Hello,

We make skimmers, inlets and valves for garden pools, on our own moulding lines and with our own toolroom. Our dealers keep asking for a cordless robotic pool cleaner for owners who don't want a hose or a mains lead in the water. We would build it ourselves, 50,000 a year, and buy in only the electrical items and standard parts. It has to leave our works at no more than €45, without the charger.

It cleans flat floors of up to 80 m², in water up to 3 m deep (IP68), and runs for 90 minutes on a charge. It finds its own way and turns back at walls. It picks up leaves, sand and grit down to 0.3 mm, and holds 2.5 L of debris. The owner empties it without tools.

One person drops it in and lifts it out. Please stay within 4.5 kg, 430 mm across and 240 mm high, so that it fits our shelf carton. It must sink by itself and land upright. Owners will haul it out by one end, still full of water, so allow for a pull of 100 N there. It lives in chlorinated water and lies in the sun between runs.

It must charge from the charger we already sell: 12.6 V, 1.5 A, with a 5.5 × 2.1 mm barrel plug. The owner should see from the poolside whether it is on.

Children will be near it. It must stop when it is out of the water, and the 5.6 mm child's finger of IEC 61032 must not reach moving blades.

Please send us a design that we can tool.

Regards,
Product manager, pool equipment

---

**What the pool asks for**

X runs across the machine, Y along its travel, and Z up from the pool floor.

- Coverage: a 120 mm brush that passes over 80 m² twice in 90 minutes must move at 80 × 2 / 0.12 / 5,400 = 0.25 m/s.
- Drag at that speed, with about 0.06 m² of frontal area and a drag coefficient of 1, is ½ × 1,000 × 0.25² × 0.06 = 1.9 N. Brushes and wheels add to it, so I aim for 4 N of push.
- Depth: 3 m of water is 0.3 bar on everything that must stay dry.
- Lifting: 100 N on one handle, passed on through the shell to the dirt tray.

**How it moves and turns back**

| Choice | Taken | Rejected, and why |
|---|---|---|
| Drive | The pump's own jet | Driven wheels: 4 N at a friction of 0.3 needs 13 N of weight under water. That is over 1 kg more steel, about 4.9 kg in all, plus gearmotors |
| Reversing | Two pumps that run in turn, one outlet at each end | One pump run backwards would blow the dirt out through the floor slots, or press their flaps shut; a diverter needs its own actuator |
| Motors | Plain brushed 12 V, direct drive | Magnetic couplings avoid shaft seals but add magnets and bearings, which the €45 aim speaks against |
| Dry room | One sealed pod | Separate housings need more seals, and leads through the water |
| Dirt room | The lower bowl itself | A separate basket takes up room and needs another large moulding |

The cost aim settles the first and third rows: one motor type both sucks and drives.

**The water's path**

Water enters two 90 × 16 mm slots, lifts a flap over each, and drops its dirt in the tray. It rises through a ring of 250 µm mesh into the shell, passes a propeller, and is turned by a hood into a 33 × 35 mm outlet. I estimate 2.1 L/s, still to be tested. That gives:

- 2.1 / 2.88 = 0.73 m/s in the slots, enough to carry sand;
- 2.1 / 1.155 = 1.8 m/s at the outlet, and 2.1 kg/s × 1.8 m/s = 3.8 N of thrust at a standstill. At 0.25 m/s, 2.1 × (1.8 − 0.25) = 3.3 N is left, short of the 4 N I aim for.

A hanging flap closes the idle outlet, so that the working pump cannot draw through it. The inlet flaps fall shut when the pumps stop and keep the dirt in.

**Pump torque**

The 48 mm propeller has 36 mm pitch. Its blades span 50° each, a width chosen to load the motor to its rated 0.04 N m at 4,000 rpm; the peak is 0.12 N m. It sits directly on the 3.175 mm shaft, held by a flat, a shoulder and a clip. At the rated torque the axial load is at most about 2π × 0.04 N m / 0.036 m = 7 N, which the motor's own bearings must carry. Two lip seals close each shaft.

**Staying down and steering**

The machine weighs 3.8 kg and displaces 3.1 L, which leaves roughly 7 N. Up to 0.3 L of trapped air takes off 3 N; I count on 3.5 to 6.5 N. Two steel blocks of 25 × 80 × 30 mm (0.47 kg each) provide this. They lie dry in boxes of the tray under welded covers, so zinc-plated bar is enough.

Against a wall, the jet at 168 mm pushes above the rim at 102 mm: 4 N × 66 mm = 0.26 N m. The weight resists with 3.5 N × 152 mm = 0.53 N m.

Four wheels stand in a diamond. The side forks are locked; the end forks can be set by hand within ±15°. With the leading wheel at 2°, the run curves at 152 mm / tan 2° = 4.4 m, so the way back covers new floor. An O-ring's friction holds the setting, estimated at 0.3 N m. The whole jet acting on the 6 mm trail gives only 0.024 N m. One fork moulding serves all four places.

**A pod that stays flat and dry**

The battery, board and plugs stack 51 mm high on their pad. Under the motors, which end 5 mm above the pod's floor, they would make the machine about 255 mm high, so they stand between them.

A plain 3 mm floor of 71 mm radius would bow about 2 mm at 0.3 bar, even with its edge clamped. Ribs 7 mm high therefore cross it and fence in the battery. The lid has 8 mm ribs. How far both still bow has to be worked out. Twelve screws close it on a 148 × 2.5 mm O-ring squeezed by 24%.

The charger fixes the pack: three lithium-ion cells in series, 11.1 V and 3.5 Ah. At 24 W it lasts 38.9 / 24 = 1.62 h, or 97 minutes.

**Lifting and emptying**

The handle bar is 27 × 7 mm, grooved underneath, and spans 110 mm. As a simply supported beam it sees 100 × 110 / 4 / 133 mm³ = 21 MPa. A bar 5.5 mm deep has only 83 mm³ and would see 33 MPa, too near ASA's yield stress of about 45 MPa for a load that could fall on a foot. The frame levers on its inner screws, so the outer pair takes 100 × 108.5 / 84 = 129 N, 65 N each.

Two side latches carry the tray. The ledge bears outboard of each hinge pin, so the tray's weight pulls the latch shut. Silicone flaps drain the tray as it leaves the water.

**Materials and processes**

At 50,000 a year, moulding suits nearly every shaped piece. It asks for even walls, draft and few slides.

| Pieces | Material | Process |
|---|---|---|
| Shell, handle frame, cover, tray, ballast covers | ASA, for the sun; the ballast covers, to weld to the tray | Injection moulded |
| Latches, outlet and inlet flaps, forks, axles | Acetal, for snaps and hinges | Injection moulded |
| Pod tub and lid | PC-ABS | Injection moulded |
| Window, light pipe | PC | Injection moulded |
| Hoods, shrouds, brush backs | ABS | Injection moulded |
| Board carrier | ABS V0 | Injection moulded |
| Propellers | PP-GF30 | Injection moulded |
| Wheels, filter frame | PP | Injection moulded |
| Brushes | TPE | Moulded onto the backs |
| Drain flaps, port cap | Silicone | Press moulded |
| Filter mesh; drain screens | Fabric | Hot formed; die cut |
| Pod seal, battery pads | Foam | Die cut |
| Ballast | S235, zinc-plated | Sawn bar |
| Control board | FR4 | Etched and soldered |

Motors, battery, switch, charging socket, leak sensors, O-rings, shaft seals, plugs and screws are bought.

**Leads**

Every lead stays inside the pod and ends in a keyed plug. The motor leads are tied to the cans and have 150 mm free, so they can be plugged in with the lid on edge beside the tub. Light leaves through a welded window and reaches the cover by a light pipe. Two electrodes under the pod sense water. An accelerometer feels the wall, with a timer behind it.

**Assembly and service**

1. Fit window, seals, motors and propellers to the lid.
2. Fit switch, socket, electrodes, leak sensors, battery, carrier and board to the tub.
3. Close the pod and leak-test it.
4. Set the shrouds on it and screw it under the shell; add hoods, light pipe, cover, handle frame and latches.
5. Fit ballast, flaps, brushes and wheels to the tray, lay in the filter, and latch on the upper half.

For service, the cover comes off on four screws and the pod on four more; the shrouds then lift off and the propellers unclip.

**Check against the brief**

| Target | Verdict |
|---|---|
| 430 mm across, 240 mm high | Met: 382 × 378 × 209 mm |
| 4.5 kg | Met: 3.8 kg |
| 2.5 L of debris | Met: about 3.8 L between wheel pockets and filter rim |
| Leaves | To be tested: they must pass under a floor clearance of 10 mm |
| Grit to 0.3 mm | Missed in part: the mesh is 0.25 mm, but four 2 mm air bleeds pass larger grit. They need valves that pass air but no water; whether the air still leaves the tray has to be tested. About 4% of the flow also bypasses the filter through the shell's flood holes and vents, but it is drawn from the pool above, not from the tray, and takes no collected grit along |
| 90 minutes | To be tested: 97 when new, and a 7% loss of capacity uses that up. The controller therefore lowers the pumps' power as the pack ages, to 38.9 × 0.8 / 1.5 = 21 W at 80% of its capacity; the push that is left has to be tested |
| 80 m², turning at walls | To be tested: the path is not mapped, and the push is short of its aim. If the machine stays under 0.25 m/s, the propeller or the outlet must change |
| 3 m, IP68 | To be tested; the shaft seals will wear, and water could then reach the lithium cells. Their life has to be measured, and an interval set for renewing them. A leak sensor on the pod's floor by each motor makes the controller block pumps and charging; the floor's ribs would keep the water from a single one |
| Sinks upright | To be tested |
| 100 N lift | To be tested: the bar sees 21 MPa by calculation |
| Emptied without tools | Met: two latches |
| Existing charger | Met: 5.5 × 2.1 mm barrel socket, rated 3 A for the charger's 1.5 A; three cells × 4.2 V = 12.6 V |
| Visible light | To be tested: it shows in the cover, but its brightness in sunlight is not known |
| Chlorinated water and sun | To be tested: ASA takes the sun, but the acetal latches and outlet flaps are exposed to both. How hot the lithium cells get in the sun is not known either |
| Stops in air | To be tested |
| 5.6 mm finger | Missed at the intake under a push, otherwise to be tested: the outlet grille's slots are 5.0 mm. The 24 intake bars of 2 mm, exposed when the halves are apart, and three bosses fill 27 places round a 57 mm circle and leave π × 57 / 27 − 2 = 4.6 mm, at some cost in flow; 18 places would leave about 7.9 mm. The one over the seat of the light's window ends 3 mm above the lid, a gap still too low for the finger. But the bars are held at one end only: 3 × 2,300 MPa × 0.79 mm⁴ × 0.5 mm / (11.5 mm)³ = 2 N at the tip bends one by 0.5 mm, and two bent apart let the finger in; the water sensor is then the only guard. A ring must join their free ends |
| €45 | Not costed, which must be done before release; the jet drive, brushed motors, common fork and sawn ballast serve it |

The switch and socket are under the machine, out of the sun, so the owner must tip it to reach them.

**Open points**

The model below does not have these changes yet, and they hold up release:

- The valves of the air bleeds. A form has to be worked out that opens for air at the 200 Pa which 21 mm of water give, and shuts for water.
- The ring on the intake bars. It has to clear the seat of the light's window.

design.py (build123d, millimetres) builds the pieces and their assembly, and ends with product, the parts list, where each made piece names the folder of its shop programs. Its other words: bodies: what moves as one, the first standing still; joins: how the copies of a body hold; joints: a tree, each at 0 in the pose drawn; after: joints that move first; lifts_off: kept on by its weight, or free to be pulled out; stops: copies that meet at the end of a range; rolls: how it runs on the floor; cables: drawn only; order: each copy with the way it comes from, and how far; show: about six seconds of the product at work; comes_out: pulls right out; along: threaded on before the wire is fixed; limbs: a latch, tab or flap that bends as part of its piece; yearly: how many are made in a year; spec: the ratings, loads, sizes and flows of such a product; drives: what moves each axis; tools: tool points with their payload. Part 1 of 3:

FILE: design.py
"""Cordless jet-driven pool floor cleaner. X runs across, Y is the line of travel, Z is up.

The large pieces are drawn in place. Pieces that come in pairs are drawn on the +X or +Y side; the second copy is turned half round Z.
"""
import functools
from math import asin, atan2, copysign, cos, degrees, hypot, radians, sin, sqrt, tan

from build123d import *


# ---- Mouldings in general
WALL = 2.5
THIN_WALL = 2
RIB = 1.5
DRAFT = 1
LEAST_DRAFT = 0.6
DEEP_DRAFT = 1.5
PLAY = 0.3  # running and slip fits between mouldings
LEAD_IN = 0.5
SMALL_SCREW, SMALL_PILOT, SMALL_CLEAR, SMALL_BOSS = 2.9, 2.3, 3.3, 6.5  # ST2.9 tapping screws
LARGE_SCREW, LARGE_PILOT, LARGE_CLEAR, LARGE_BOSS = 3.5, 2.8, 4, 7.5  # ST3.5 tapping screws
M3_CLEAR, M3_FLANGE = 3.4, (7.5, 2.4)  # DIN 967 flange head
SCREW_RING, SCREW_GLAND = (3.5, 1), (6, 0.75)  # the O-ring under such a head is squeezed by a quarter when the head bears
KNURL = 0.2  # a hinge pin's knurl stands so much over its shank, on the diameter
PAIR = (0, 180)

# ---- Upper shell
RIM_R, SEAM_Z = 189, 102
DOME_R, DOME_Z, DOME_EDGE_R = 495, 168, 9  # the two wings: radius, apex, rounding to the rim
CROWN_R, CROWN_Z = 320, 199.5  # the top of the ridge
COVER_PLAN = (91, 104, 17)  # half width, radius of the waist, taper toward the ends; the frame follows it
RIDGE_PLAN, RIDGE_Z, FLANK_ANGLE, BLEND_R = (107, 150, 25), 181, 28, 22
INNER_BLEND_R = 27
CHANNEL_HALF, CHANNEL_Z, CHANNEL_LEAN, CHANNEL_TAPER = 53.5, 142.5, 14, 3.5
CHANNEL_FLOOR_R, CHANNEL_FLOOR_Z, CHANNEL_EDGE_R = 1000, 148, 3
DECK_Z, DECK_HALF, DECK_GAP = 151, 90.3, 0.8
REBATE_R = 187.5
CLAMP_RIB_R, CLAMP_RIB_ANGLES = 180, (18, 38, 58, 83)
POD_MOUNT, POD_CUP_D = (55, 24), 8.5
COVER_MOUNT, COVER_MOUNT_Z, TOWER_D = (55, 78), 185, 7
SPRUE_POST_D = 7  # props the middle of the cover
RIDGE_VENT, RIDGE_VENT_Z = 6, 180  # under each rail: lets the air out of the ridge
DECK_HOLE_D, DECK_HOLE_X = 8, 75  # flood and drain the room under the cover; with the vents they let about 4 % of the flow in past the filter

# ---- Top cover and outlet flaps
COVER_Z, COVER_HALF, COVER_CORNER_R, COVER_EDGE_R, COVER_WALL = 199, 93, 7, 2, 3
COVER_STEP_Z, COVER_STEP = 195, 1.5
RING_D, PAD_D, RING_DEPTH, RING_SLOPE = 81, 57, 1.5, 2.5
LIGHT, LIGHT_DISH_D, NECK_R, LENS_D = (-21, 50), 24, 3, 7
OUTLET_W, OUTLET_H = 33, 35
COVER_VENT = (30, 1.5)  # behind each flap's knuckle: lets the air out from under the cover
FLAP_Y, FLAP_Z, FLAP_W, FLAP_L, FLAP_T, FLAP_CORNER_R, FLAP_OPEN = 97, 191, 38, 47, 3.5, 5, 90
KNUCKLE_R, FLAP_PIN, FLAP_PIN_L = 2.5, 2, 12
FLAP_LUG_T, FLAP_LUG_Y, FLAP_LUG_Z, LUG_NOTCH = 3, 102, (187.5, 197.5), (4, 3)
FLAP_HEEL, FLAP_STOP_H = (2.6, 2, 6), 2.6  # an upright heel at each end of the knuckle meets a pad of the cover squarely when the flap stands level

# ---- Handle frame
RAIL_IN, RAIL_OUT, RAIL_Z, RAIL_BEVEL = 0.6, 10.5, 193, (5, 7)
HANDLE_Z, HANDLE_BAR, HANDLE_BACK, HANDLE_FRONT = 209, 7, 123, 150
HANDLE_RISE, HANDLE_CORNER, HANDLE_INSIDE_R, HANDLE_EDGE_R, HANDLE_INNER_EDGE_R = (106, 130), (20, 18), 8.5, 2.2, 1.5
NOSE_Z, NOSE_MID, NOSE_FOOT = 198, (144, 178), (122, 165.5)
BAR_GROOVES, BAR_GROOVE_W, BAR_GROOVE_PITCH = 3, 4, 7.3
FRAME_SCREW_OUT, FRAME_SCREWS = 6.4, ((28, 3.2), (112, 1.8))  # place along Y, and the seat's depth in the shell

# ---- Tray
FLOOR_Z, FLOOR_R, BOWL_R, FLOOR_BLEND_R, TRAY_WALL = 10, 124, 120, 15, 2.8
TONGUE_R, TONGUE_T, TONGUE_Z = 187, 2.4, 106  # centres the shell within 0.5, and carries the filter's rim
POCKET_Z, END_POCKET_R, SIDE_POCKET_X, SIDE_POCKET_W = 53, 27, 125, 60
GRIP_R, GRIP_ANGLE, GRIP_HALF_ANGLE, RECESS_CORNER_R = 142, 135, 21, 6
POCKET_EDGES_R = (0.8, 2, 2, 2, 0, 0)  # end wheel, side wheel, grip, drain, inlet, latch
DRAIN_R, DRAIN_ANGLE, DRAIN_HALF_ANGLE = 117, 45, 22.5
DRAIN_FLAP, DRAIN_FLAP_DOWN, DRAIN_OPEN = (84, 44, 2), 0.8, 25  # width, height, thickness; gap under the recess's ceiling
DRAIN_SLOT, DRAIN_SLOTS, DRAIN_PITCH, DRAIN_SLOT_DOWN = (6, 21), 9, 8, 24
BARB_D, BARB_PITCH, BARB_DOWN = 3, 30, 6
SCREEN, SCREEN_CORNER_R, MESH_T = (76, 27), 2, 0.3  # woven from 0.15 thread; the mesh is drawn as a closed sheet
WELL_R = 77.5
WELL_VENT, WELL_VENTS = (4, 2), 4  # notches in its rim let the air out into the tray, so that water reaches the electrodes
INLET, INLET_Y, INLET_Z = (90, 16), 100, 28
INLET_HINGE_Y, INLET_PIN, INLET_OPEN, INLET_FIN = 87, 4, 70, 14
CRADLE_X, CRADLE, KEEPER_X = 52.5, (2.8, 9), 57.5
# Flooded, the cleaner displaces 3.1 L and keeps up to 0.3 L of air. The ballast leaves it 3.5 to 6.5 N heavy, which holds the wheels down against the jet.
BALLAST, BALLAST_X = (25, 80, 30), 101.5  # sawn from flat bar; each lies dry in a box of the tray, under a welded cover
BALLAST_PLAY, BALLAST_WALL, BALLAST_LIP = 0.5, 1.6, 1.5
BALLAST_ROOM, CRUSH_PIP, CRUSH_PIP_AT = 1, (0.4, 20), (11.7, 30)  # the lip clears the thickest bar, so that the weld closes; tip and taper of the pips that give way on the bar
WELD_RIDGE = (0.6, 0.4)  # width and height of the ridge that an ultrasonic weld melts; welded pieces are drawn still standing on it
BRUSH_Y, BRUSH_SCREW_X, BRUSH_BACK, BRUSH_RIB = 55, 72, (156, 10, 3), (102, 1.6, 7)
BRUSH_BED, BRUSH_KEY_D, BRUSH_KEY_PITCH, BRUSH_SCREW_SINK, BRUSH_PILOT_L = (124, 6.6, 1.5), 3, 48, 1.5, 9
# The bristles are drawn straight, reaching past the wheels' tread. In TPE of 50 Shore A they bow under 0.005 N each, so both brushes take 0.6 N off the wheels.
BRISTLES, BRISTLE_PITCH, BRISTLE_D, BRISTLE_Z = 30, 4, 0.8, -0.5

# ---- Latches
LATCH_X, LATCH_Z, LATCH_W, LATCH_T, LATCH_OPEN = 179, 97.5, 50, 2.6, 30
LATCH_FACE = ((186.6, 100), (185.6, 88), (185.2, 76), (186.8, 63), (191, 52))
LATCH_TAB_W, LATCH_WAIST_Z, LATCH_CORNER_R, LATCH_RIB, LATCH_PIN = 44, 69, 5, 3, 2.5
ARROW_SHAFT, ARROW_HEAD, ARROW_Z, ARROW_RISE = 8.5, 16, (75.5, 62, 55.5), 0.5  # the thumb's grip: widths; top, shoulders and point
LUG_Y, LUG_T, LUG_FACE, EYE_R = 19.8, 3.2, 4.5, 3  # the latch stops on the lugs' face, above the pin when open and below it when shut
# The ledge bears outboard of the pin, so the tray's weight draws the latch shut. Its steep roof pushes a hanging latch aside when the upper half is lowered.
NICHE_X, SHELF_X, SHELF_Z, SHELF_T, SHELF_W, SHELF_BEVEL, ROOF_Z = 169.5, 181.6, 78, 3, 4, (0.6, 1), 100
HOOK_X, HOOK_W, HOOK_T, HOOK_RAMP, HOOK_GAP = 172.5, 38, 3.4, (5, 2.2), 0.1  # as the latch swings in, its ramp draws the halves together by 3 mm
SNAP_X, SNAP_Z, SNAP_H, SNAP_T, SNAP_GIVE = 172, 71, 6, 1.4, 7  # two fingers that spring sideways; they let go at about 25 N on the tab
BARB_X, BARB, BARB_LAND, BARB_LEAD = 174.2, 1, 0.5, 30  # each barb lies so deep behind a rib on the side of the recess; its back is at 45 degrees

# ---- Wheels and forks
WHEEL_D, DRUM_D, DRUM_W, RIDGE_W, RIDGE_X, RIDGE_FOOT = 42, 31, 26, 4, 5, (33, 9)
PIVOT_Y, TRACK_HALF, TRAIL, STEER = 146, 149, 6, 15
FORK_IN, FORK_OUT, FORK_HALF, FORK_END_R, FORK_TAPER_Z, FORK_BRIDGE, FORK_BEVEL = 13.5, 16.7, 13, 9, 30, 3.5, 6
FORK_RIB, FORK_RIB_Z, FORK_RIB_PITCH = (1.8, 2.5), 29, 11
STEM_D, STEM_Z, PEG_D, PEG_R = 9, 62.3, 3.5, 12
STEM_LEAD, STEM_LEAD_ANGLE, STEM_EDGE_R = 0.6, 20, 0.2  # the O-ring's lead-in, at the angle of ISO 3601-2; it ends above the ring's middle
AXLE_HEAD, AXLE_BARB, AXLE_TIP = (10.5, 3.5), (7.8, 7), 4.5
AXLE_D, AXLE_NECK, AXLE_SLOT, AXLE_SLOT_L = 8, 6.6, 2.6, 20
AXLE_BARB_W = 6.4  # the barb is oval: with each prong bent in by 0.6 it passes the fork's hole
FORK_RING, FORK_RING_SQUEEZE = (9, 2), 0.4  # its friction keeps an end fork as it is set
WASHER, SMALL_WASHER = (4.3, 12, 1), (3.2, 9, 0.8)  # ISO 7093 M4 and M3

# ---- Filter
FILTER_T, FILTER_IN, FILTER_OUT, ARCH_IN, ARCH_OUT, ARCH_RISE = 2, 75.5, 186.5, 96, 165, 17  # its bore guides the pod within 1 mm as the upper half is lowered
FILTER_RIBS, FILTER_RIB_W, FILTER_LAP, FILTER_COLLAR_R, FILTER_COLLAR_H = 16, 5, 5, 93.5, 8
# Wet mesh holds air. Hollow pegs on the crest, by which the filter is also lifted, bleed it: 21 mm of water press with 200 Pa, and a 2 mm hole holds back 150.
BLEEDS, BLEED_BORE, BLEED_HOLE, BLEED_H = 4, 6, 2, 21
POD_SEAL, POD_SEAL_SQUEEZE, SKIRT_W = (86, 91, 5), 1.7, 3.6  # soft EPDM sponge, ASTM D1056 2A0; squeezed by a third between the pod's skirt and the filter, it pushes back with 30 N

# ---- Sealed pod
POD_Z, POD_FLOOR_Z, POD_R, POD_WALL, FLANGE_R = 119, 55, 72, 3, 90
POD_SCREWS, POD_SCREW_R = 12, 82
POD_RING, POD_GROOVE = (148, 2.5), (3.2, 1.9)
SPIGOT_H, KEY_W = 4, 4
LID_BOSS_Z, LID_RIB_H, LID_RIB_PITCH = 134, 8, 12
SWITCH, SOCKET, CAP_SCREW = (52, 0), (-52, 0), (-56, -20)
ELECTRODES = ((-26, 58, 200), (-50, 38, 20))  # x, y, and the way each solder tag points
SWITCH_THREAD, SOCKET_THREAD = 19, 12  # M19 x 1 and M12 x 1 panel parts
GASKET_CORD, GASKET_GLAND = 1.5, (1.9, 1.15)  # each seals on an O-ring in a gland of this width and depth; its flange bears on the floor round it
SWITCH_FLANGE, SWITCH_TAB_Y, SWITCH_L, SWITCH_TRAVEL = (25, 2), 4.75, 37, 2.5
SOCKET_FLANGE, SOCKET_MOUTH, SOCKET_TAG_Y, SOCKET_L = (19, 2), 6.3, 4, 18.5  # takes a 5.5 x 2.1 barrel plug
BATTERY, PAD, PAD_CORNER_R, PAD_SQUEEZE = (68, 56, 19), (56, 44, 3), 3, 1  # three 18650 cells
PILLAR_PILOT_L, PILLAR_CORE_D, CARRIER_RIB_Y = 10, 6, 11
BOARD, BOARD_TAB, BOARD_SCREW, BOARD_LIFT = (92, 54, 1.6), (22, 30), (41, 22), 7.5  # its four screws also hold the carrier down on the battery
POWER_SOCKETS = {"battery": (-30, -20, 180), "switch": (32, 0, 90), "front motor": (20, -20, 0), "rear motor": (20, 20, 0)}  # JST VH: x, y, turn
SIGNAL_SOCKETS = {"charger": (-41, -7, 90), "electrodes": (-22, 33, 90), "thermistor": (-41, 11, 90), "rear leak": (-6, 18, 180), "front leak": (6, -18, 0)}  # JST XH
LEAK_SENSOR, LEAK_AT, LEAK_WIRE_Y = (10, 14, 1), (-6, 38.5), 33  # one lies on the pod's floor by each motor, outside the battery's fence; its leads come down at that y
POWER_PLUG, SIGNAL_PLUG = (3.96, 7.9, 8, 9.5, 16, 1.7), (2.5, 7.4, 5.8, 7, 10, 1)  # pitch, width, depth, socket's height, height plugged, hole

# ---- Pumps
PUMP = (13, 49)
MOTOR_D, MOTOR_L, MOTOR_BOSS, MOTOR_SCREW_PITCH, MOTOR_TAB_Y, MOTOR_TAB_L = 35.8, 50, (13, 4.5), 25, 11, 6  # face of a 540 motor
SHAFT_D, SHAFT_L, SHAFT_FLAT, SHAFT_CLIP = 3.175, 30, 2.8, (2.3, 6, 0.6)  # DIN 6799 2.3
LIP_SEAL, LIP_SEAL_Z = (10, 4), 125.5
PROP_SEAT = (2, 10.5)  # where the hub grips the flat; it stands on the flat's shoulder
PROP_D, PROP_HUB_D, PROP_Z, PROP_H, PROP_PITCH, BLADES, BLADE_T, BLADE_SPAN = 48, 15, 135, 12, 36, 3, 2, 50  # the blades' width matches the motor's rated torque
SHROUD_D, SHROUD_FLANGE_R, SHROUD_PEG_R, SHROUD_PEG, SHROUD_TURN, GUARD_BARS, GUARD_D = 50, 30, 33.5, (3, 5), 8, 27, 2.4  # the bars leave 4.6 mm
GUARD_SHORT = (13, 3)  # this bar ends so high above the lid, over the seat of the light's window
VANES, VANE_H, GRILLE_RINGS, GRILLE_T = 7, 3, 2, 1.2  # the rings leave slots of 5 mm, which stop the 5.6 mm child's finger of IEC 61032
HOOD_THROAT_Y, HOOD_SCREWS = 78, ((40, 30), (-24, 80))
PIPE_D, WINDOW = 4, (9, 2)  # the light leaves the pod by a window that is welded into the lid; the pipe stands on it, in the water
WINDOW_GATE_X = 4  # a flat on the window's flange keeps the gate's vestige clear of its seat
TIE_Z, TIE_STRAP, TIE_HEAD = 99, (2.5, 1), (5, 3.6, 4.7)  # a cable tie holds each motor's leads on the side where the tub is roomy
POWER_WIRE, SIGNAL_WIRE = 1.6, 1.2  # 0.75 and 0.25 mm2
TAG_RING, TAG_TAIL, TAG_EYE, TAG_T = (3.2, 5.5), (12, 3), 1.4, 0.3  # M3 solder tag: hole and ring; reach and width; the wire's eye

# ---- Levels that follow from the above
AXLE_Z = WHEEL_D / 2
TRAY_FLOOR = FLOOR_Z + TRAY_WALL
FILTER_TOP = TONGUE_Z + FILTER_T
SKIRT_Z = FILTER_TOP + POD_SEAL[2] - POD_SEAL_SQUEEZE
LID_TOP = POD_Z + POD_WALL
POD_FLOOR = POD_FLOOR_Z + POD_WALL
CAP_Z = POD_FLOOR_Z - SOCKET_FLANGE[1]
TETHER_Z = CAP_Z - THIN_WALL - PLAY
FORK_SEAT_Z = STEM_Z - FORK_RING[1] + FORK_RING_SQUEEZE
FORK_SEATS = ((0, PIVOT_Y, FORK_SEAT_Z), (TRACK_HALF, TRAIL, STEM_Z))  # at the ends the washer bears on an O-ring, at the sides on the seat
BATTERY_Z = POD_FLOOR + PAD[2] - PAD_SQUEEZE
CARRIER_Z = BATTERY_Z + BATTERY[2] + PAD[2] - PAD_SQUEEZE
BOARD_Z = CARRIER_Z + WALL + BOARD_LIFT
BOARD_TOP = BOARD_Z + BOARD[2]
PILLAR_Z = BOARD_Z - WALL
WINDOW_Z = LID_TOP + WELD_RIDGE[1]
CLIP_Z = PROP_Z + PROP_H + 0.2
INLET_HINGE_Z = INLET_Z + INLET_PIN / 2
KEEPER_Z = INLET_HINGE_Z + INLET_PIN / 2 + PLAY
BALLAST_RIM = TRAY_FLOOR + BALLAST[2] + BALLAST_ROOM + BALLAST_LIP
NICHE_HALF = LATCH_W / 2 + 2 * PLAY
CREST_R = (ARCH_IN + ARCH_OUT) / 2
SNAP_Y = LATCH_W / 2 - LATCH_RIB + SNAP_T  # a finger's outer side
UP, DOWN = (Align.CENTER, Align.CENTER, Align.MIN), (Align.CENTER, Align.CENTER, Align.MAX)


# ================================================================ Features that many pieces share
def slope(angle):
    return tan(radians(angle))


def polar(r, angle):
    return r * cos(radians(angle)), r * sin(radians(angle))


def four(x, y):
    return [(x, y), (-x, y), (-x, -y), (x, -y)]


def two(x, y):
    return [(x, y), (-x, -y)]


def paired(place=Location()):
    return [Rot(0, 0, turn) * place for turn in PAIR]


def rod(d, z0, z1):
    return Solid.make_cylinder(d / 2, abs(z1 - z0), Plane.XY.offset(min(z0, z1)))


def post(d, tip, root, draft=DRAFT):
    """A drafted boss or core pin along Z, d across at its tip."""
    (z0, r0), (z1, r1) = sorted([(tip, d / 2), (root, d / 2 + abs(root - tip) * slope(draft))])
    return Solid.make_cone(r0, r1, z1 - z0, Plane.XY.offset(z0))


def pilot(d, mouth, end, draft=LEAST_DRAFT):
    """A cored hole, d across a little way in, with a lead-in at its mouth. Seats that grip have no draft."""
    lead = mouth + (0.3 if end > mouth else -0.3)
    return turned([(0, mouth), (d / 2 + 0.3, mouth), (d / 2, lead), (d / 2 - abs(end - lead) * slope(draft), end), (0, end)])


def drafted(outline, tip, root, draft=DRAFT):
    """The solid between outline(0) at height tip and the same, grown by the draft, at height root."""
    ends = sorted([(tip, 0), (root, abs(root - tip) * slope(draft))])
    return Solid.make_loft([outline(grow).face().outer_wire().moved(Pos(0, 0, z)) for z, grow in ends], ruled=True)


def oblong(x, y, r=0):
    with BuildSketch() as outline:
        RectangleRounded(x, y, r) if r > 0 else Rectangle(x, y)
    return outline.sketch


def pad(x, y, tip, root, r=0, draft=DRAFT):
    """A drafted rib, block or pocket, x by y at its tip."""
    return drafted(lambda grow: oblong(x + 2 * grow, y + 2 * grow, r + grow if r else 0), tip, root, draft)


def turned(points):
    with BuildPart() as body:
        with BuildSketch(Plane.XZ):
            Polygon(*points, align=None)
        revolve(axis=Axis.Z)
    return body.part


def ring(bore, outside, thick):
    with BuildPart() as body:
        Cylinder(outside / 2, thick, align=UP)
        Cylinder(bore / 2, thick, align=UP, mode=Mode.SUBTRACT)
    return body.part


def half_width(y, out, plan=COVER_PLAN):
    """Half the width at y of the outline that lies out beyond the plan."""
    waist, radius, taper = plan
    r, a = radius + out, radians(taper)
    return waist - radius + (sqrt(r * r - y * y) if abs(y) < r * sin(a) else r / cos(a) - abs(y) * tan(a))


def barrel(out, half, corner=0, plan=COVER_PLAN):
    bend = (plan[1] + out) * sin(radians(plan[2]))
    with BuildSketch() as outline:
        with BuildLine():
            for side in (1, -1):
                p = [(side * half_width(y, out, plan), side * y) for y in (-half, -bend, 0, bend, half)]
                Line(p[0], p[1])
                ThreePointArc(*p[1:4])
                Polyline(p[3], p[4], (-p[0][0], -p[0][1]))
        make_face()
        if corner > 0:
            fillet([v for v in outline.vertices() if abs(v.Y) > half - 0.01], corner)
    return outline.sketch


def cap_z(radius, apex, r):
    return apex - radius + sqrt(radius**2 - r**2)


def cap(radius, apex, reach, foot, edge=0):
    """A spherical cap on a cylinder."""
    with BuildPart() as body:
        add(rod(2 * reach, foot, apex + 1))
        add(Solid.make_sphere(radius, Plane((0, 0, apex - radius), x_dir=(0, 0, -1), z_dir=(0, 1, 0))), mode=Mode.INTERSECT)
        if edge:
            fillet(body.edges().group_by(Axis.Z)[-1], edge)
    return body.part


# ================================================================ Upper shell
def channel(inset):
    """The room of the jet channel on the +Y side."""
    def section(z):
        back = DECK_HALF - inset - (z - DECK_Z) * slope(DRAFT)
        half = lambda y: CHANNEL_HALF + inset + (z - CHANNEL_Z) * slope(CHANNEL_LEAN) - (y - COVER_HALF) * slope(CHANNEL_TAPER)
        return Wire.make_polygon([(side * half(y), y, z) for side, y in ((1, back), (1, RIM_R + 10), (-1, RIM_R + 10), (-1, back))])

    floor = cap(CHANNEL_FLOOR_R - inset, CHANNEL_FLOOR_Z - inset, RIM_R + (20 if inset else -0.45), SEAM_Z, 0 if inset else CHANNEL_EDGE_R)
    return Solid.make_loft([section(SEAM_Z + 22), section(COVER_Z)], ruled=True).cut(floor)


@functools.cache
def shell_form(inset, blend):
    """The dome with its ridge, channels and sunken deck, inset from the skin."""
    foot = SEAM_Z - inset
    flank = lambda z: (RIDGE_Z - z) * slope(FLANK_ANGLE) - inset / cos(radians(FLANK_ANGLE))
    on_dome = lambda p: abs((p - Vector(0, 0, DOME_Z - DOME_R)).length - DOME_R + inset) < 0.01
    with BuildPart() as form:
        add(cap(DOME_R - inset, DOME_Z - inset, RIM_R + 36, foot))
        add(drafted(lambda grow: barrel(flank(190) + grow, RIM_R + 44, plan=RIDGE_PLAN), 190, SEAM_Z + 3, FLANK_ANGLE))
        fillet([e for e in form.edges() if on_dome(p := e @ 0.5) and abs(abs(p.X) - half_width(p.Y, flank(p.Z), RIDGE_PLAN)) < 0.05], blend)
        add(post(2 * (RIM_R - inset - 100 * slope(DEEP_DRAFT)), SEAM_Z + 100, foot, DEEP_DRAFT), mode=Mode.INTERSECT)
        add(cap(CROWN_R - inset, CROWN_Z - inset, RIM_R + 1, foot - 1), mode=Mode.INTERSECT)
        fillet([e for e in form.edges() if hypot((p := e @ 0.5).X, p.Y) > RIM_R - inset - 1.5 and p.Z > SEAM_Z + 20], DOME_EDGE_R - inset)
        gap = DECK_GAP + inset
        add(drafted(lambda grow: barrel(gap + grow, COVER_HALF + gap + grow, COVER_CORNER_R + gap + grow), DECK_Z - inset, COVER_Z, LEAST_DRAFT), mode=Mode.SUBTRACT)
        with Locations(*paired()):
            add(channel(inset), mode=Mode.SUBTRACT)
    return form.part


def shell_middle():
    """The same, up to the middle of the wall."""
    return shell_form(WALL / 2, BLEND_R + WALL / 2)


def frame_seats():
    """Where the handle frame's bosses stand on the shell."""
    seats = [(half_width(y, FRAME_SCREW_OUT), y, depth) for y, depth in FRAME_SCREWS]
    return [(*at, round(cap_z(CROWN_R, CROWN_Z, hypot(x, y)) - depth, 1)) for x, y, depth in seats for at in four(x, y)]


def ridge_vent():
    return pad(RIDGE_VENT, RIDGE_VENT, RIDGE_VENT_Z, COVER_Z).moved(Pos(COVER_PLAN[0] + RIDGE_VENT / 2 + PLAY, 0, 0))


def hood_screws():
    return [at for screw in HOOD_SCREWS for at in two(*screw)]


def latch_lug():
    """One hinge lug, hanging from the dome; the eye's axis runs along Y. Its heel keeps the latch from swinging in past shut."""
    top, web, face, back = SEAM_Z + 40, SEAM_Z + 3.5, LATCH_X + LUG_FACE, LATCH_X - EYE_R
    heel, foot = LATCH_FACE[1][0] - LATCH_T - 0.02, LATCH_FACE[1][1]
    with BuildPart() as lug:
        with BuildSketch(Plane.XZ):
            lean = face + (web - LATCH_Z) * slope(LEAST_DRAFT)
            Polygon((back, LATCH_Z - 2), (heel - 2, foot), (heel, foot), (face, LATCH_Z), (lean, web), (RIM_R, web), (RIM_R, top), (back - 1, top), align=None)
        extrude(amount=LUG_T, both=True)
        with Locations((LATCH_X, 0, 0)):
            add(pad(30, LUG_T - 0.1, foot - 1, top, draft=LEAST_DRAFT), mode=Mode.INTERSECT)
        with Locations(Location((LATCH_X, 0, LATCH_Z), (90, 0, 0))):
            Cylinder((LATCH_PIN + PLAY) / 2, 2 * LUG_T, mode=Mode.SUBTRACT)
    return lug.part


def latch_screen():
    """A wall round the latch's recess. It stands on the filter's rim, so that no water reaches the pumps that way."""
    top, back, half = SEAM_Z + 50, NICHE_X - 2 * PLAY, NICHE_HALF + 2 * PLAY
    taper, thick = (top - FILTER_TOP) * slope(LEAST_DRAFT), RIB - 0.3
    with BuildPart() as screen:
        with Locations((back + 20, 0, 0)):
            add(pad(40 + 2 * thick, 2 * (half + thick), FILTER_TOP, top, draft=LEAST_DRAFT))
            add(pad(40 - 2 * taper, 2 * (half - taper), top, FILTER_TOP, draft=LEAST_DRAFT), mode=Mode.SUBTRACT)
    return screen.part


@functools.cache
def make_upper_shell():
    under = DECK_Z - WALL
    with BuildPart() as inside:  # ribs that clamp the filter's rim, the latches' lugs and screens, and cups for the handle frame's bosses
        with Locations(*[Rot(0, 0, turn + side * a) * Pos(CLAMP_RIB_R + 5, 0, 0) for a in CLAMP_RIB_ANGLES for side in (1, -1) for turn in PAIR]):
            add(pad(10, RIB - 0.3, FILTER_TOP, SEAM_Z + 50, draft=LEAST_DRAFT))
        with Locations(*paired(Pos(0, LUG_Y, 0)), *paired(Pos(0, -LUG_Y, 0))):
            add(latch_lug())
        with Locations(*paired()):
            add(latch_screen())
        with Locations(*frame_seats()):
            add(post(SMALL_BOSS + PLAY + 2 * RIB, -WALL, 6, 2))
        add(shell_middle().fuse(rod(2 * (RIM_R - 2), LATCH_Z - 10, SEAM_Z)), mode=Mode.INTERSECT)
    with BuildPart() as shell:
        add(shell_form(0, BLEND_R))
        add(shell_form(WALL, INNER_BLEND_R), mode=Mode.SUBTRACT)
        add(pilot(2 * REBATE_R, SEAM_Z, FILTER_TOP + PLAY, DRAFT), mode=Mode.SUBTRACT)  # takes the tray's tongue
        add(inside.part)
        with Locations(*four(*POD_MOUNT)):  # cups that reach down to the pod
            add(post(POD_CUP_D + 2 * THIN_WALL, LID_BOSS_Z - 2, under, DEEP_DRAFT))
            add(post(POD_CUP_D, LID_BOSS_Z + WALL, DECK_Z, DEEP_DRAFT).fuse(rod(LARGE_CLEAR, LID_BOSS_Z, DECK_Z), post(LARGE_BOSS + PLAY, LID_BOSS_Z, LID_BOSS_Z - 2, 10)), mode=Mode.SUBTRACT)
        with Locations(*four(*COVER_MOUNT)):  # towers that reach up to the cover
            add(post(TOWER_D + 2 * THIN_WALL, COVER_MOUNT_Z, DECK_Z))
            add(post(TOWER_D, COVER_MOUNT_Z - WALL, under).fuse(rod(SMALL_CLEAR, under, COVER_Z)), mode=Mode.SUBTRACT)
        add(post(SPRUE_POST_D + 2 * WALL, COVER_Z - COVER_WALL - PLAY, DECK_Z, DEEP_DRAFT))
        add(post(SPRUE_POST_D, COVER_Z - COVER_WALL - PLAY - 3, under, DEEP_DRAFT), mode=Mode.SUBTRACT)
        with Locations(*hood_screws()):
            add(post(SMALL_BOSS, DECK_Z - 10, under))
            add(pilot(SMALL_PILOT, DECK_Z, DECK_Z - 8.2), mode=Mode.SUBTRACT)
        with Locations(*two(*PUMP)):
            add(post(SHROUD_D + 2 * THIN_WALL + 2 * PLAY, DECK_Z, under, 10), mode=Mode.SUBTRACT)
        with Locations(LIGHT):
            add(rod(LENS_D + 2 * PLAY, under, DECK_Z), mode=Mode.SUBTRACT)
        with Locations(*two(DECK_HOLE_X, 0)):
            add(rod(DECK_HOLE_D, under, DECK_Z), mode=Mode.SUBTRACT)
        with Locations(*paired()):
            add(ridge_vent(), mode=Mode.SUBTRACT)
        with Locations(*frame_seats()):
            add(post(SMALL_BOSS + PLAY, 0, 6, 3).fuse(rod(SMALL_CLEAR, -WALL, 0)), mode=Mode.SUBTRACT)
    return shell.part


# ================================================================ Top cover, outlet flap, light pipe
def cover_outline(inset, sides=0):
    return lambda grow: barrel(grow - inset - sides, COVER_HALF + grow - inset, COVER_CORNER_R + grow - inset)


def cover_apron(lift=0):
    """What is cut from the cover's rim: the sides stand on the deck, and the ends reach down into the channels."""
    x = lambda z: CHANNEL_HALF - PLAY - lift + (z - CHANNEL_Z) * slope(CHANNEL_LEAN)
    with BuildSketch(Plane.XZ) as cut:
        for side in (1, -1):
            Polygon((side * x(SEAM_Z), SEAM_Z), (side * RIM_R, SEAM_Z), (side * RIM_R, DECK_Z + lift), (side * x(DECK_Z), DECK_Z + lift), align=None)
    return cut.sketch


def cover_vent():
    """The slot at the top of the +Y wall."""
    return pad(*COVER_VENT, COVER_HALF - 2 * WALL, COVER_HALF + 1, 0.5, 3).moved(Pos(0, 0, COVER_Z - COVER_WALL - 1) * Rot(-90, 0, 0))


def dish_outline(grow):
    """The floor of the sunken ring and of the light's dish, which lies toward +X; two tangent arcs form the neck between them."""
    large, small, neck, reach = RING_D / 2 - RING_SLOPE + grow, LIGHT_DISH_D / 2 - RING_SLOPE + grow, NECK_R + RING_SLOPE - grow, hypot(*LIGHT)
    along = (reach**2 + (large + neck) ** 2 - (small + neck) ** 2) / (2 * reach)
    light, centres = Vector(reach, 0), [Vector(along, side * sqrt((large + neck) ** 2 - along**2)) for side in (1, -1)]
    on_ring, on_dish = [c.normalized() * large for c in centres], [light + (c - light).normalized() * small for c in centres]
    with BuildSketch() as outline:
        with BuildLine():
            ThreePointArc(on_ring[0], (-large, 0), on_ring[1])
            RadiusArc(on_ring[1], on_dish[1], neck)
            ThreePointArc(on_dish[1], (reach + small, 0), on_dish[0])
            RadiusArc(on_dish[0], on_ring[0], neck)
        make_face()
    return outline.sketch


@functools.cache
def make_top_cover():
    low, roof = CHANNEL_Z - 3, COVER_Z - COVER_WALL
    with BuildPart() as cover:
        add(drafted(cover_outline(0), COVER_STEP_Z, low, LEAST_DRAFT))
        fillet(cover.edges().group_by(Axis.Z)[-1], 0.6)
        add(drafted(cover_outline(0.75, COVER_STEP - 0.75), COVER_Z, COVER_STEP_Z, 2))
        fillet(cover.edges().group_by(Axis.Z)[-1], COVER_EDGE_R)
        add(drafted(cover_outline(WALL), roof - 2.5, low, LEAST_DRAFT), mode=Mode.SUBTRACT)
        add(drafted(cover_outline(WALL + 2), roof, roof - 2.5, 38), mode=Mode.SUBTRACT)
        extrude(cover_apron(), 100, both=True, mode=Mode.SUBTRACT)
        add(cap(CHANNEL_FLOOR_R, CHANNEL_FLOOR_Z + PLAY, 125, low - 5), mode=Mode.SUBTRACT)
        # the ring, with the light's dish running into it
        dish = COVER_Z - RING_DEPTH
        lean = degrees(atan2(RING_SLOPE, RING_DEPTH))
        add(turned([(PAD_D / 2 - RING_SLOPE, roof), (PAD_D / 2, roof - 1), (RING_D / 2, roof - 1), (RING_D / 2 + RING_SLOPE, roof)]))  # keeps the wall even
        with Locations(Rot(0, 0, degrees(atan2(LIGHT[1], LIGHT[0])))):
            add(drafted(dish_outline, dish, COVER_Z + 0.5, lean), mode=Mode.SUBTRACT)
        add(post(PAD_D, COVER_Z, dish, lean))
        with Locations(LIGHT):
            add(rod(LENS_D + 0.2, roof, COVER_Z), mode=Mode.SUBTRACT)
        with Locations(*four(*COVER_MOUNT)):
            add(post(SMALL_BOSS, COVER_MOUNT_Z, roof))
            add(pilot(SMALL_PILOT, COVER_MOUNT_Z, roof - 0.5), mode=Mode.SUBTRACT)
        with Locations((0, 0, DECK_Z + OUTLET_H / 2)):
            Box(OUTLET_W, 2 * RIM_R, OUTLET_H, mode=Mode.SUBTRACT)
        with Locations(*paired()):
            add(cover_vent(), mode=Mode.SUBTRACT)
        lugs = [Pos(side * (FLAP_W / 2 + PLAY + FLAP_LUG_T / 2), 0, sum(FLAP_LUG_Z) / 2) for side in (1, -1)]
        with Locations(*[p * Rot(-90, 0, 0) for lug in lugs for p in paired(lug)]):
            add(pad(FLAP_LUG_T - 0.3, FLAP_LUG_Z[1] - FLAP_LUG_Z[0] - 0.3, FLAP_LUG_Y, COVER_HALF - 2.2, 0.5))
        stops = [Pos(side * (FLAP_W / 2 + PLAY - 1), 0, FLAP_LUG_Z[1] - 0.3 - FLAP_STOP_H / 2) for side in (1, -1)]
        with Locations(*[p * Rot(-90, 0, 0) for stop in stops for p in paired(stop)]):
            add(pad(FLAP_HEEL[0] + 2, FLAP_STOP_H, FLAP_Y - FLAP_HEEL[1] - 0.02, COVER_HALF - 2.2))
        with BuildSketch(Plane.YZ):
            with Locations((FLAP_Y, FLAP_Z), (-FLAP_Y, FLAP_Z)):
                Circle((FLAP_PIN + PLAY) / 2)
            with Locations(*[(y, FLAP_LUG_Z[1]) for y in (FLAP_Y, -FLAP_Y)]):
                RectangleRounded(LUG_NOTCH[0], 2 * LUG_NOTCH[1], 1)
        extrude(amount=FLAP_W, both=True, mode=Mode.SUBTRACT)
    return cover.part


FLAP_BACK = FLAP_Y - COVER_HALF - 0.1  # from the pin to the face that lies on the cover
FLAP_SHUT = degrees(atan2((COVER_STEP_Z - DECK_Z) * slope(LEAST_DRAFT) - 0.1, FLAP_Z - DECK_Z))  # it lies on the wall's draft


def make_outlet_flap():
    """Lying level, with the pins' axis along X through the origin. The plate lies outboard of the pins, so that its weight shuts it."""
    under, reach = KNUCKLE_R - FLAP_T, FLAP_Z - DECK_Z + 0.2
    with BuildPart() as flap:
        with BuildSketch(Plane.XY.offset(under)) as plate:
            Rectangle(FLAP_W, FLAP_L, align=(Align.CENTER, Align.MIN))
            fillet(plate.vertices().group_by(Axis.Y)[-1], FLAP_CORNER_R)
        extrude(amount=FLAP_T)
        fillet([e for e in flap.edges().group_by(Axis.Z)[-1] if e.center().Y > 1], 0.8)
        with BuildSketch(Plane.XY.offset(under)):  # the rim that seals round the outlet
            Rectangle(OUTLET_W + 0.4 + 2 * RIB, reach + RIB, align=(Align.CENTER, Align.MIN))
            with Locations((0, RIB)):
                Rectangle(OUTLET_W + 0.4, reach - RIB, align=(Align.CENTER, Align.MIN), mode=Mode.SUBTRACT)
        extrude(amount=-FLAP_BACK - under)
        with BuildSketch(Plane.YZ):
            Circle(KNUCKLE_R)
        extrude(amount=FLAP_W / 2, both=True)
        wide, back, high = FLAP_HEEL
        with Locations((0, -back / 2, 0)), GridLocations(FLAP_W - wide - 0.4, 0, 2, 1):
            add(pad(wide, back, high, 0, draft=LEAST_DRAFT))
        with Locations(*[Location((side * FLAP_W / 2, 0, 0), (0, -side * 90, 0)) for side in (1, -1)]):
            add(pilot(FLAP_PIN - 0.02, 0, FLAP_PIN_L - 4, 0), mode=Mode.SUBTRACT)
    return flap.part


def make_light_pipe():
    roof = COVER_Z - COVER_WALL
    with BuildPart() as pipe:
        add(rod(PIPE_D, WINDOW_Z + WINDOW[1], roof))
        chamfer(pipe.edges().sort_by(Axis.Z)[0], PLAY)
        add(rod(LENS_D, DECK_Z - WALL, DECK_Z))  # shuts the hole in the deck
        add(rod(LENS_D + 2, roof - 2, roof - 0.4))
        add(rod(LENS_D, roof - 0.4, COVER_Z))
        fillet(pipe.edges().sort_by(Axis.Z)[-1], 1.3)
    return pipe.part


# ================================================================ Handle frame
def frame_section(y, inset):
    """The outline across the frame at y: bevelled along the rails, round over the handles."""
    t = min(max((abs(y) - HANDLE_RISE[0]) / (HANDLE_RISE[1] - HANDLE_RISE[0]), 0), 1)
    t = t * t * (3 - 2 * t)
    mix = lambda a, b: a + (b - a) * t
    top, wide, high, full = mix(RAIL_Z, HANDLE_Z), mix(RAIL_BEVEL[0], HANDLE_CORNER[0]), mix(RAIL_BEVEL[1], HANDLE_CORNER[1]), mix(0.06, 0.55)
    side = lambda z: half_width(y, RAIL_OUT) - inset + (RAIL_Z - RAIL_BEVEL[1] - z) * slope(DRAFT)
    foot, knee = DECK_Z - inset, top - high - 0.4 * inset
    crest = side(knee) - wide + 0.6 * inset
    top -= inset
    curve = [(side(knee), knee), (side(knee + full * high), knee + full * (top - knee)), (crest + full * wide, top), (crest, top)]
    right, left = [Vector(x, y, z) for x, z in curve], [Vector(-x, y, z) for x, z in curve[::-1]]
    a, b = Vector(side(foot), y, foot), Vector(-side(foot), y, foot)
    return Wire([Edge.make_line(a, right[0]), Edge.make_bezier(*right), Edge.make_line(right[-1], left[0]), Edge.make_bezier(*left), Edge.make_line(left[-1], b), Edge.make_line(b, a)])


@functools.cache
def frame_form(inset):
    return Solid.make_loft([frame_section(y, inset) for y in range(-HANDLE_FRONT - 6, HANDLE_FRONT + 7, 6)])


def frame_side(inset=0):
    """The frame seen from the side: each handle's nose curls back under its bar."""
    with BuildSketch(Plane.YZ) as outline:
        with BuildLine():
            for side in (1, -1):
                nose, foot = (side * (HANDLE_FRONT - inset), NOSE_Z), (side * (NOSE_FOOT[0] - inset / 2), NOSE_FOOT[1] + inset)
                top = (side * (HANDLE_FRONT - inset - 1), HANDLE_Z + 5)
                Spline(top, nose, (side * (NOSE_MID[0] - inset), NOSE_MID[1] + inset / 2), foot, tangents=[(side * 0.12, -1), (-side, -0.05)])
                Polyline(foot, (side * (NOSE_FOOT[0] - 20), NOSE_FOOT[1] - 8), (0, NOSE_FOOT[1] - 8))
                Line(top, (0, HANDLE_Z + 5))
        make_face()
    return outline.sketch


@functools.cache
def frame_tunnel(grow=0):
    """The room between the rails and under the bars."""
    with BuildPart() as tunnel:
        add(drafted(lambda more: barrel(RAIL_IN + grow + more - 0.15, HANDLE_FRONT + 10), HANDLE_Z - HANDLE_BAR + grow, DECK_Z - 5, LEAST_DRAFT))
        fillet([e for e in tunnel.edges().group_by(Axis.Z)[-1] if abs(e.center().X) > 1], HANDLE_INSIDE_R + grow)
    return tunnel.part


def frame_opening(grow=0):
    """The opening between the two bars, above the rails."""
    return drafted(lambda more: barrel(RAIL_IN - 1.6 + grow + more, HANDLE_BACK + grow + more - 0.5, HANDLE_INSIDE_R), RAIL_Z - grow, HANDLE_Z + 1, 2)


@functools.cache
def make_handle_frame():
    bosses = [post(SMALL_BOSS - 0.3, z, HANDLE_Z, LEAST_DRAFT).moved(Pos(x, y, 0)) for x, y, z in frame_seats()]
    ties = [pad(4, 4, DECK_Z, HANDLE_Z, draft=LEAST_DRAFT).moved(Pos(x - copysign(3, x), y, 0)) for x, y, _ in frame_seats()]
    with BuildPart() as hollow:  # rails and legs are cored from below, which leaves a slot under each nose
        add(frame_form(THIN_WALL + 0.2))
        add(drafted(lambda grow: barrel(RAIL_OUT - THIN_WALL - 0.6 + grow, HANDLE_FRONT - 5.5 + grow), HANDLE_Z, DECK_Z, LEAST_DRAFT), mode=Mode.INTERSECT)
        add(drafted(lambda grow: barrel(RAIL_IN + THIN_WALL + grow, HANDLE_FRONT + 10), DECK_Z - 5, HANDLE_Z + 5, LEAST_DRAFT), mode=Mode.SUBTRACT)
    with BuildPart() as grooves:  # each bar is cored from below
        with Locations(*two(0, (HANDLE_BACK + HANDLE_FRONT) / 2)), GridLocations(0, BAR_GROOVE_PITCH, 1, BAR_GROOVES):
            add(pad(RIM_R, BAR_GROOVE_W, HANDLE_Z, RAIL_Z, draft=2))
        add(drafted(lambda grow: barrel(grow - 2, HANDLE_FRONT), HANDLE_Z, RAIL_Z, 2), mode=Mode.INTERSECT)
        add(frame_form(THIN_WALL + 0.2), mode=Mode.INTERSECT)
    with BuildPart() as frame:
        add(frame_form(0))
        extrude(frame_side(), 120, both=True, mode=Mode.INTERSECT)
        ends = [e for e in frame.edges() if abs((e @ 0.5).Y) > NOSE_FOOT[0] + 0.5 and (abs((e @ 0.5).X) > 1 or (e @ 0.5).Z > NOSE_Z) and min(abs((e @ 0).Y), abs((e @ 1).Y)) > NOSE_FOOT[0] - 0.5]
        fillet(ends, HANDLE_EDGE_R)
        add(frame_tunnel(), mode=Mode.SUBTRACT)
        fillet([e for e in frame.edges(Select.NEW) if min(abs((e @ t).Y) for t in (0, 1)) > NOSE_FOOT[0] - 0.5], HANDLE_INNER_EDGE_R)
        add(frame_opening(), mode=Mode.SUBTRACT)
        add(hollow.part.cut(*bosses, *ties), mode=Mode.SUBTRACT)
        add(grooves.part, mode=Mode.SUBTRACT)
        add(cap(CROWN_R, CROWN_Z + 0.1, RIM_R, SEAM_Z).cut(*bosses), mode=Mode.SUBTRACT)
        for x, y, z in frame_seats():
            with Locations((x, y)):
                add(pilot(SMALL_PILOT, z, RAIL_Z - 4), mode=Mode.SUBTRACT)
    return frame.part


# ================================================================ Tray
def bowl(inset):
    """One arc from the floor to the seam; the room inside runs on above the seam."""
    low, high = Vector(FLOOR_R, FLOOR_Z), Vector(RIM_R, SEAM_Z)
    chord = high - low
    centre = (low + high) / 2 + chord.normalized().rotate(Axis.Z, 90) * sqrt(BOWL_R**2 - chord.length**2 / 4)
    radius, floor, top = BOWL_R - inset, FLOOR_Z + inset, TONGUE_Z + 2 if inset else SEAM_Z
    first, last = (degrees(asin((z - centre.Y) / radius)) for z in (floor, top))
    with BuildPart() as body:
        with BuildSketch(Plane.XZ) as section:
            with BuildLine():
                wall = Spline(*[centre + Vector(*polar(radius, first + (last - first) * k / 8)) for k in range(9)], tangents=[polar(1, first + 90), polar(1, last + 90)])
                Polyline(wall @ 1, (0, top), (0, floor), wall @ 0)
            make_face()
            fillet(section.vertices().group_by(Axis.Y)[0].sort_by(Axis.X)[-1], FLOOR_BLEND_R - inset)
        revolve(axis=Axis.Z)
    return body.part


def recess_outline(back, half_angle, curved, grow):
    """A sector of the bowl's underside about +X, with a curved or a flat back."""
    apex = -grow / sin(radians(half_angle))
    with BuildSketch() as outline:
        far = RIM_R + 15
        Polygon((apex, 0), (far, -(far - apex) * slope(half_angle)), (far, (far - apex) * slope(half_angle)), align=None)
        Circle(back - grow, mode=Mode.SUBTRACT) if curved else Rectangle(2 * (back - grow), 2 * far, mode=Mode.SUBTRACT)
        fillet([v for v in outline.vertices() if v.X < far - 1], RECESS_CORNER_R + grow)
    return outline.sketch


BALLAST_TAPER = (BALLAST_RIM - TRAY_FLOOR) * slope(LEAST_DRAFT)


def ballast_outline(grow):
    """The mouth of a ballast box, grown by so much."""
    room = BALLAST_PLAY + BALLAST_TAPER + grow
    return oblong(BALLAST[0] + 2 * room, BALLAST[1] + 2 * room, max(room + 0.5, 0.3))


def tray_pockets(inset):
    """What is hollow in the bowl's underside, for one side and one end."""
    top, low = POCKET_Z + inset, FLOOR_Z - 5
    more = inset - inset * slope(DEEP_DRAFT)
    return [
        post(2 * (END_POCKET_R + more), top, low, DEEP_DRAFT).moved(Pos(0, PIVOT_Y, 0)),
        pad(80 + 2 * more, SIDE_POCKET_W + 2 * more, top, low, RECESS_CORNER_R + more, DEEP_DRAFT).moved(Pos(SIDE_POCKET_X + 40, 0, 0)),
        drafted(lambda grow: recess_outline(GRIP_R, GRIP_HALF_ANGLE, True, more + grow), top, low, DEEP_DRAFT).moved(Rot(0, 0, GRIP_ANGLE)),
        drafted(lambda grow: recess_outline(DRAIN_R, DRAIN_HALF_ANGLE, False, more + grow), top, low, DEEP_DRAFT).moved(Rot(0, 0, DRAIN_ANGLE)),
        pad(INLET[0] + 2 * inset, INLET[1] + 2 * inset, INLET_Z + (0 if inset else 0.01), low, 3 + inset, DEEP_DRAFT).moved(Pos(0, INLET_Y, 0)),
    ]


def roof_z(x, under=0):
    """The height of the roof over the latch's ledge, or of a plane so far under it."""
    rise = (ROOF_Z - SHELF_Z - SHELF_T) / (SHELF_X - NICHE_X)
    return ROOF_Z - (x - NICHE_X) * rise - under * hypot(1, rise)


def catch_rib(grow):
    """The plan of the rib on the recess's +Y side, behind which a finger's barb snaps."""
    crest, root = SNAP_Y + PLAY - grow, NICHE_HALF + 1
    back, front = BARB_X + BARB + 0.1 - grow, BARB_X + BARB + 0.1 + BARB_LAND + grow
    with BuildSketch() as outline:
        Polygon((back, crest), (front, crest), (front + (root - crest) / slope(BARB_LEAD), root), (back - root + crest, root), align=None)
    return outline.sketch

def niche(inset):
    """The latch's recess. Outside, it widens both ways from the ledge under which the latch hooks; inside, downward."""
    if inset:
        return pad(40, 2 * (NICHE_HALF + inset), TONGUE_Z + 5, POCKET_Z - 5, inset, LEAST_DRAFT).moved(Pos(NICHE_X - inset + 20, 0, 0))
    top, low, heel, taper = SHELF_Z + SHELF_T, POCKET_Z - 5, SHELF_X - SHELF_W, (ROOF_Z - SHELF_Z - SHELF_T) * slope(LEAST_DRAFT)
    with BuildPart() as upper:
        with Locations((NICHE_X + 20, 0, 0)):
            add(pad(40, 2 * NICHE_HALF, top, TONGUE_Z + 5, draft=LEAST_DRAFT))
        with BuildSketch(Plane.XZ):
            Polygon((NICHE_X - 1, top), (SHELF_X, top), (NICHE_X - 1, roof_z(NICHE_X - 1)), align=None)
        extrude(amount=LATCH_W, both=True, mode=Mode.SUBTRACT)
    with BuildPart() as lower:
        with Locations((NICHE_X + 20, 0, 0)):
            add(pad(40 - 2 * taper, 2 * (NICHE_HALF - taper), ROOF_Z, low, draft=LEAST_DRAFT))
        with BuildSketch(Plane.XZ):  # the ledge, with the hollow under its roof
            ridge = roof_z(NICHE_X + RIB, TRAY_WALL)
            Polygon((NICHE_X - 2, low), (RIM_R + 30, low), (RIM_R + 30, top), (SHELF_X, top), (SHELF_X - 0.05, SHELF_Z + SHELF_BEVEL[1]), (SHELF_X - SHELF_BEVEL[0], SHELF_Z), (heel, SHELF_Z),
                    (heel - PLAY, roof_z(heel - PLAY, TRAY_WALL)), (NICHE_X + RIB, ridge), (NICHE_X - 2, ridge), align=None)
        extrude(amount=LATCH_W, both=True, mode=Mode.INTERSECT)
        rib = drafted(lambda grow: catch_rib(grow - (SNAP_Z - low) * slope(LEAST_DRAFT)), low, ROOF_Z, LEAST_DRAFT)
        add([rib, rib.mirror(Plane.XZ)], mode=Mode.SUBTRACT)
    return upper.part.fuse(lower.part)


# The outside of the drain wall, at its top: local X along the wall, Y up it, Z out of it
DRAIN_WALL = Rot(0, 0, DRAIN_ANGLE) * Pos(DRAIN_R, 0, POCKET_Z) * Rot(0, DEEP_DRAFT, 0) * Location(Plane.YZ)


def well_r(z):
    """The outside of the tray's well."""
    return WELL_R + WALL + (TONGUE_Z - z) * slope(DEEP_DRAFT)


def well_vents():
    notch = pad(3 * WALL, WELL_VENT[0], TONGUE_Z - WELL_VENT[1], TONGUE_Z + 1, draft=5)
    return [notch.moved(Rot(0, 0, k * 360 / WELL_VENTS) * Pos(WELL_R + WALL / 2, 0, 0)) for k in range(WELL_VENTS)]


@functools.cache
def tray_room(inset):
    with BuildPart() as room:
        add(bowl(inset))
        for pocket in (*tray_pockets(inset), niche(inset)):
            with Locations(*paired()):
                add(pocket, mode=Mode.SUBTRACT)
        add(post(2 * (WELL_R + WALL * inset / TRAY_WALL), TONGUE_Z, FLOOR_Z - 5, DEEP_DRAFT), mode=Mode.SUBTRACT)
    return room.part


@functools.cache
def make_tray():
    deck = POCKET_Z + TRAY_WALL
    tongue_in = TONGUE_R - TONGUE_T
    with BuildPart() as tray:
        add(bowl(0))
        add(turned([(0, SEAM_Z), (TONGUE_R, SEAM_Z), (TONGUE_R - 0.1, TONGUE_Z - 2 * LEAD_IN), (TONGUE_R - 0.1 - LEAD_IN, TONGUE_Z), (0, TONGUE_Z)]))
        for pocket, edge in zip((*tray_pockets(0), niche(0)), POCKET_EDGES_R):
            with Locations(*paired()):
                add(pocket, mode=Mode.SUBTRACT)
            if edge:
                fillet(tray.edges(Select.NEW), edge)
        add(post(2 * WELL_R, TONGUE_Z, FLOOR_Z, DEEP_DRAFT), mode=Mode.SUBTRACT)
        add(tray_room(TRAY_WALL).intersect(post(2 * (tongue_in - 100 * slope(DRAFT)), TONGUE_Z - 100, TONGUE_Z + 1)), mode=Mode.SUBTRACT)
        add(well_vents(), mode=Mode.SUBTRACT)
        # seats of the four forks: a peg swings between stops at the ends, and locks the fork at the sides
        for x, y, top in FORK_SEATS:
            with Locations(*two(x, y)):
                add(post(STEM_D + 2 * WALL, top, deck))
                add(post(STEM_D + PLAY, top, POCKET_Z), mode=Mode.SUBTRACT)
        swing = STEER - 2 * degrees(asin(PLAY / 4 / PEG_R))
        with BuildSketch(Plane.XY.offset(POCKET_Z)):
            with Locations(*paired(Pos(0, -PIVOT_Y, 0))):
                SlotArc(Edge.make_circle(PEG_R, start_angle=270 - swing, end_angle=270 + swing), PEG_D + PLAY)
            with Locations(*two(TRACK_HALF, TRAIL - PEG_R)):
                Circle((PEG_D + 0.2) / 2)
        extrude(amount=TRAY_WALL, mode=Mode.SUBTRACT)
        with Locations(*four(CRADLE_X, INLET_HINGE_Y)):  # cradles of the inlet flaps
            add(pad(*CRADLE, KEEPER_Z, TRAY_FLOOR, draft=LEAST_DRAFT))
            add(pad(CRADLE[0] + 1, INLET_PIN + PLAY, INLET_Z - PLAY / 2, KEEPER_Z), mode=Mode.SUBTRACT)
        with Locations(*four(KEEPER_X, INLET_HINGE_Y)):
            add(post(LARGE_BOSS, KEEPER_Z, TRAY_FLOOR, LEAST_DRAFT))
            add(pilot(LARGE_PILOT, KEEPER_Z, TRAY_FLOOR), mode=Mode.SUBTRACT)
        with Locations(*two(BALLAST_X, 0)):
            add(drafted(lambda grow: ballast_outline(BALLAST_WALL + grow), BALLAST_RIM, TRAY_FLOOR, LEAST_DRAFT))
            add(drafted(lambda grow: ballast_outline(grow - BALLAST_TAPER), TRAY_FLOOR, BALLAST_RIM, LEAST_DRAFT), mode=Mode.SUBTRACT)
        with Locations(*four(BRUSH_SCREW_X, BRUSH_Y)):
            add(post(SMALL_BOSS, FLOOR_Z + BRUSH_PILOT_L + THIN_WALL, TRAY_FLOOR))
            add(pilot(SMALL_PILOT, FLOOR_Z, FLOOR_Z + BRUSH_PILOT_L), mode=Mode.SUBTRACT)
        with Locations(*paired(DRAIN_WALL)):
            add(drain_openings(-TRAY_WALL - 0.1, 0.1), mode=Mode.SUBTRACT)
    return tray.part


def drain_openings(z0, z1):
    """The drain slots and the holes for the flap's barbs."""
    with BuildPart() as openings:
        with BuildSketch(Plane.XY.offset(z0)):
            with Locations((0, -DRAIN_SLOT_DOWN)), GridLocations(DRAIN_PITCH, 0, DRAIN_SLOTS, 1):
                RectangleRounded(*DRAIN_SLOT, 1)
            with Locations((0, -BARB_DOWN)), GridLocations(BARB_PITCH, 0, 3, 1):
                Circle(BARB_D / 2)
        extrude(amount=z1 - z0)
    return openings.part


def make_drain_flap():
    width, height, thick = DRAIN_FLAP
    with BuildPart() as flap:
        with BuildSketch():
            with Locations((0, -DRAIN_FLAP_DOWN - height / 2)):
                RectangleRounded(width, height, 3)
        extrude(amount=thick)
        with Locations((0, -BARB_DOWN)), GridLocations(BARB_PITCH, 0, 3, 1):  # pulled through the wall
            add(turned([(0, 0), (0, -TRAY_WALL - 3), (0.8, -TRAY_WALL - 3), (BARB_D / 2 + 0.6, -TRAY_WALL - 0.6), (BARB_D / 2 + 0.6, -TRAY_WALL), (BARB_D / 2, -TRAY_WALL), (BARB_D / 2, 0)]))
    return flap.part


def make_drain_screen():  # 250 micron mesh
    with BuildPart() as screen:
        with BuildSketch():
            RectangleRounded(*SCREEN, SCREEN_CORNER_R)
        extrude(amount=MESH_T)
    return screen.part


def make_inlet_flap():
    """The hinge runs along X through the origin."""
    half, reach, under = INLET[0] / 2 + 3, INLET_Y + INLET[1] / 2 + 3 - INLET_HINGE_Y, -INLET_PIN / 2
    wall = well_r(INLET_HINGE_Z + INLET_FIN) + RIB - INLET_HINGE_Y
    tip = Vector(0, wall, INLET_FIN).rotate(Axis.X, -INLET_OPEN)  # meets the well when the flap is open
    with BuildPart() as flap:
        with BuildSketch(Plane.XY.offset(under)) as plate:
            Rectangle(2 * half, reach, align=(Align.CENTER, Align.MIN))
            fillet(plate.vertices().group_by(Axis.Y)[-1], 4)
        extrude(amount=-under)
        with Locations(Rot(0, 90, 0)):
            Cylinder(INLET_PIN / 2, 2 * (KEEPER_X - LARGE_BOSS / 2 - PLAY))
        with Locations((0, reach / 2, 0)), GridLocations(half / 2, 0, 4, 1):
            add(pad(RIB, reach - 3, 1.8, 0))
        with Locations((0, reach - 2, 0)):
            add(pad(2 * half - 8, RIB, 1.8, 0))
        with BuildSketch(Plane.YZ):
            with Locations((tip.Y, tip.Z)):
                Circle(RIB)
            Polygon((tip.Y - RIB - 0.3, 0), (tip.Y + 2 * RIB + 3, 0), (tip.Y + RIB, tip.Z), (tip.Y - RIB, tip.Z), align=None)
        fin = extrude(amount=2, both=True, mode=Mode.PRIVATE)
        add(fin.intersect(pad(RIB, 60, tip.Z + RIB + 1, 0)))
    return flap.part


def make_ballast_plate():
    with BuildPart() as plate:
        Box(*BALLAST, align=UP)
    return plate.part


def make_ballast_cover():
    """Its underside lies on z = 0. The lip centres it in the box; the ridge is welded to the box's rim, which crushes four pips onto the ballast."""
    wide, high = WELD_RIDGE
    with BuildPart() as cover:
        add(drafted(lambda grow: ballast_outline(BALLAST_WALL + grow), THIN_WALL, 0))
        add(drafted(lambda grow: ballast_outline(BALLAST_WALL / 2 + 0.1 + grow), -high, 0, degrees(atan2(wide / 2 - 0.1, high))))
        add(drafted(lambda grow: ballast_outline(BALLAST_WALL / 2 - wide / 2 + grow), 0, -high, degrees(atan2(wide / 2 - 0.1, high))), mode=Mode.SUBTRACT)
        add(drafted(lambda grow: ballast_outline(grow - PLAY), -BALLAST_LIP, 0, 8))
        add(pad(BALLAST[0] - 2 * THIN_WALL, BALLAST[1] - 2 * THIN_WALL, 0, -BALLAST_LIP, 2, 5), mode=Mode.SUBTRACT)
        with Locations(*four(*CRUSH_PIP_AT)):
            add(post(CRUSH_PIP[0], -BALLAST_LIP - BALLAST_ROOM - high, -BALLAST_LIP, CRUSH_PIP[1]))
    return cover.part


def brush_bed():
    """The rubber in the back's groove, with three keys that widen through the back."""
    ceiling = FLOOR_Z - BRUSH_BACK[2] + BRUSH_BED[2]
    with BuildPart() as bed:
        add(pad(*BRUSH_BED[:2], ceiling, FLOOR_Z - BRUSH_BACK[2], 1, 2))
        with GridLocations(BRUSH_KEY_PITCH, 0, 3, 1):
            add(post(BRUSH_KEY_D, ceiling, FLOOR_Z, 10))
    return bed.part
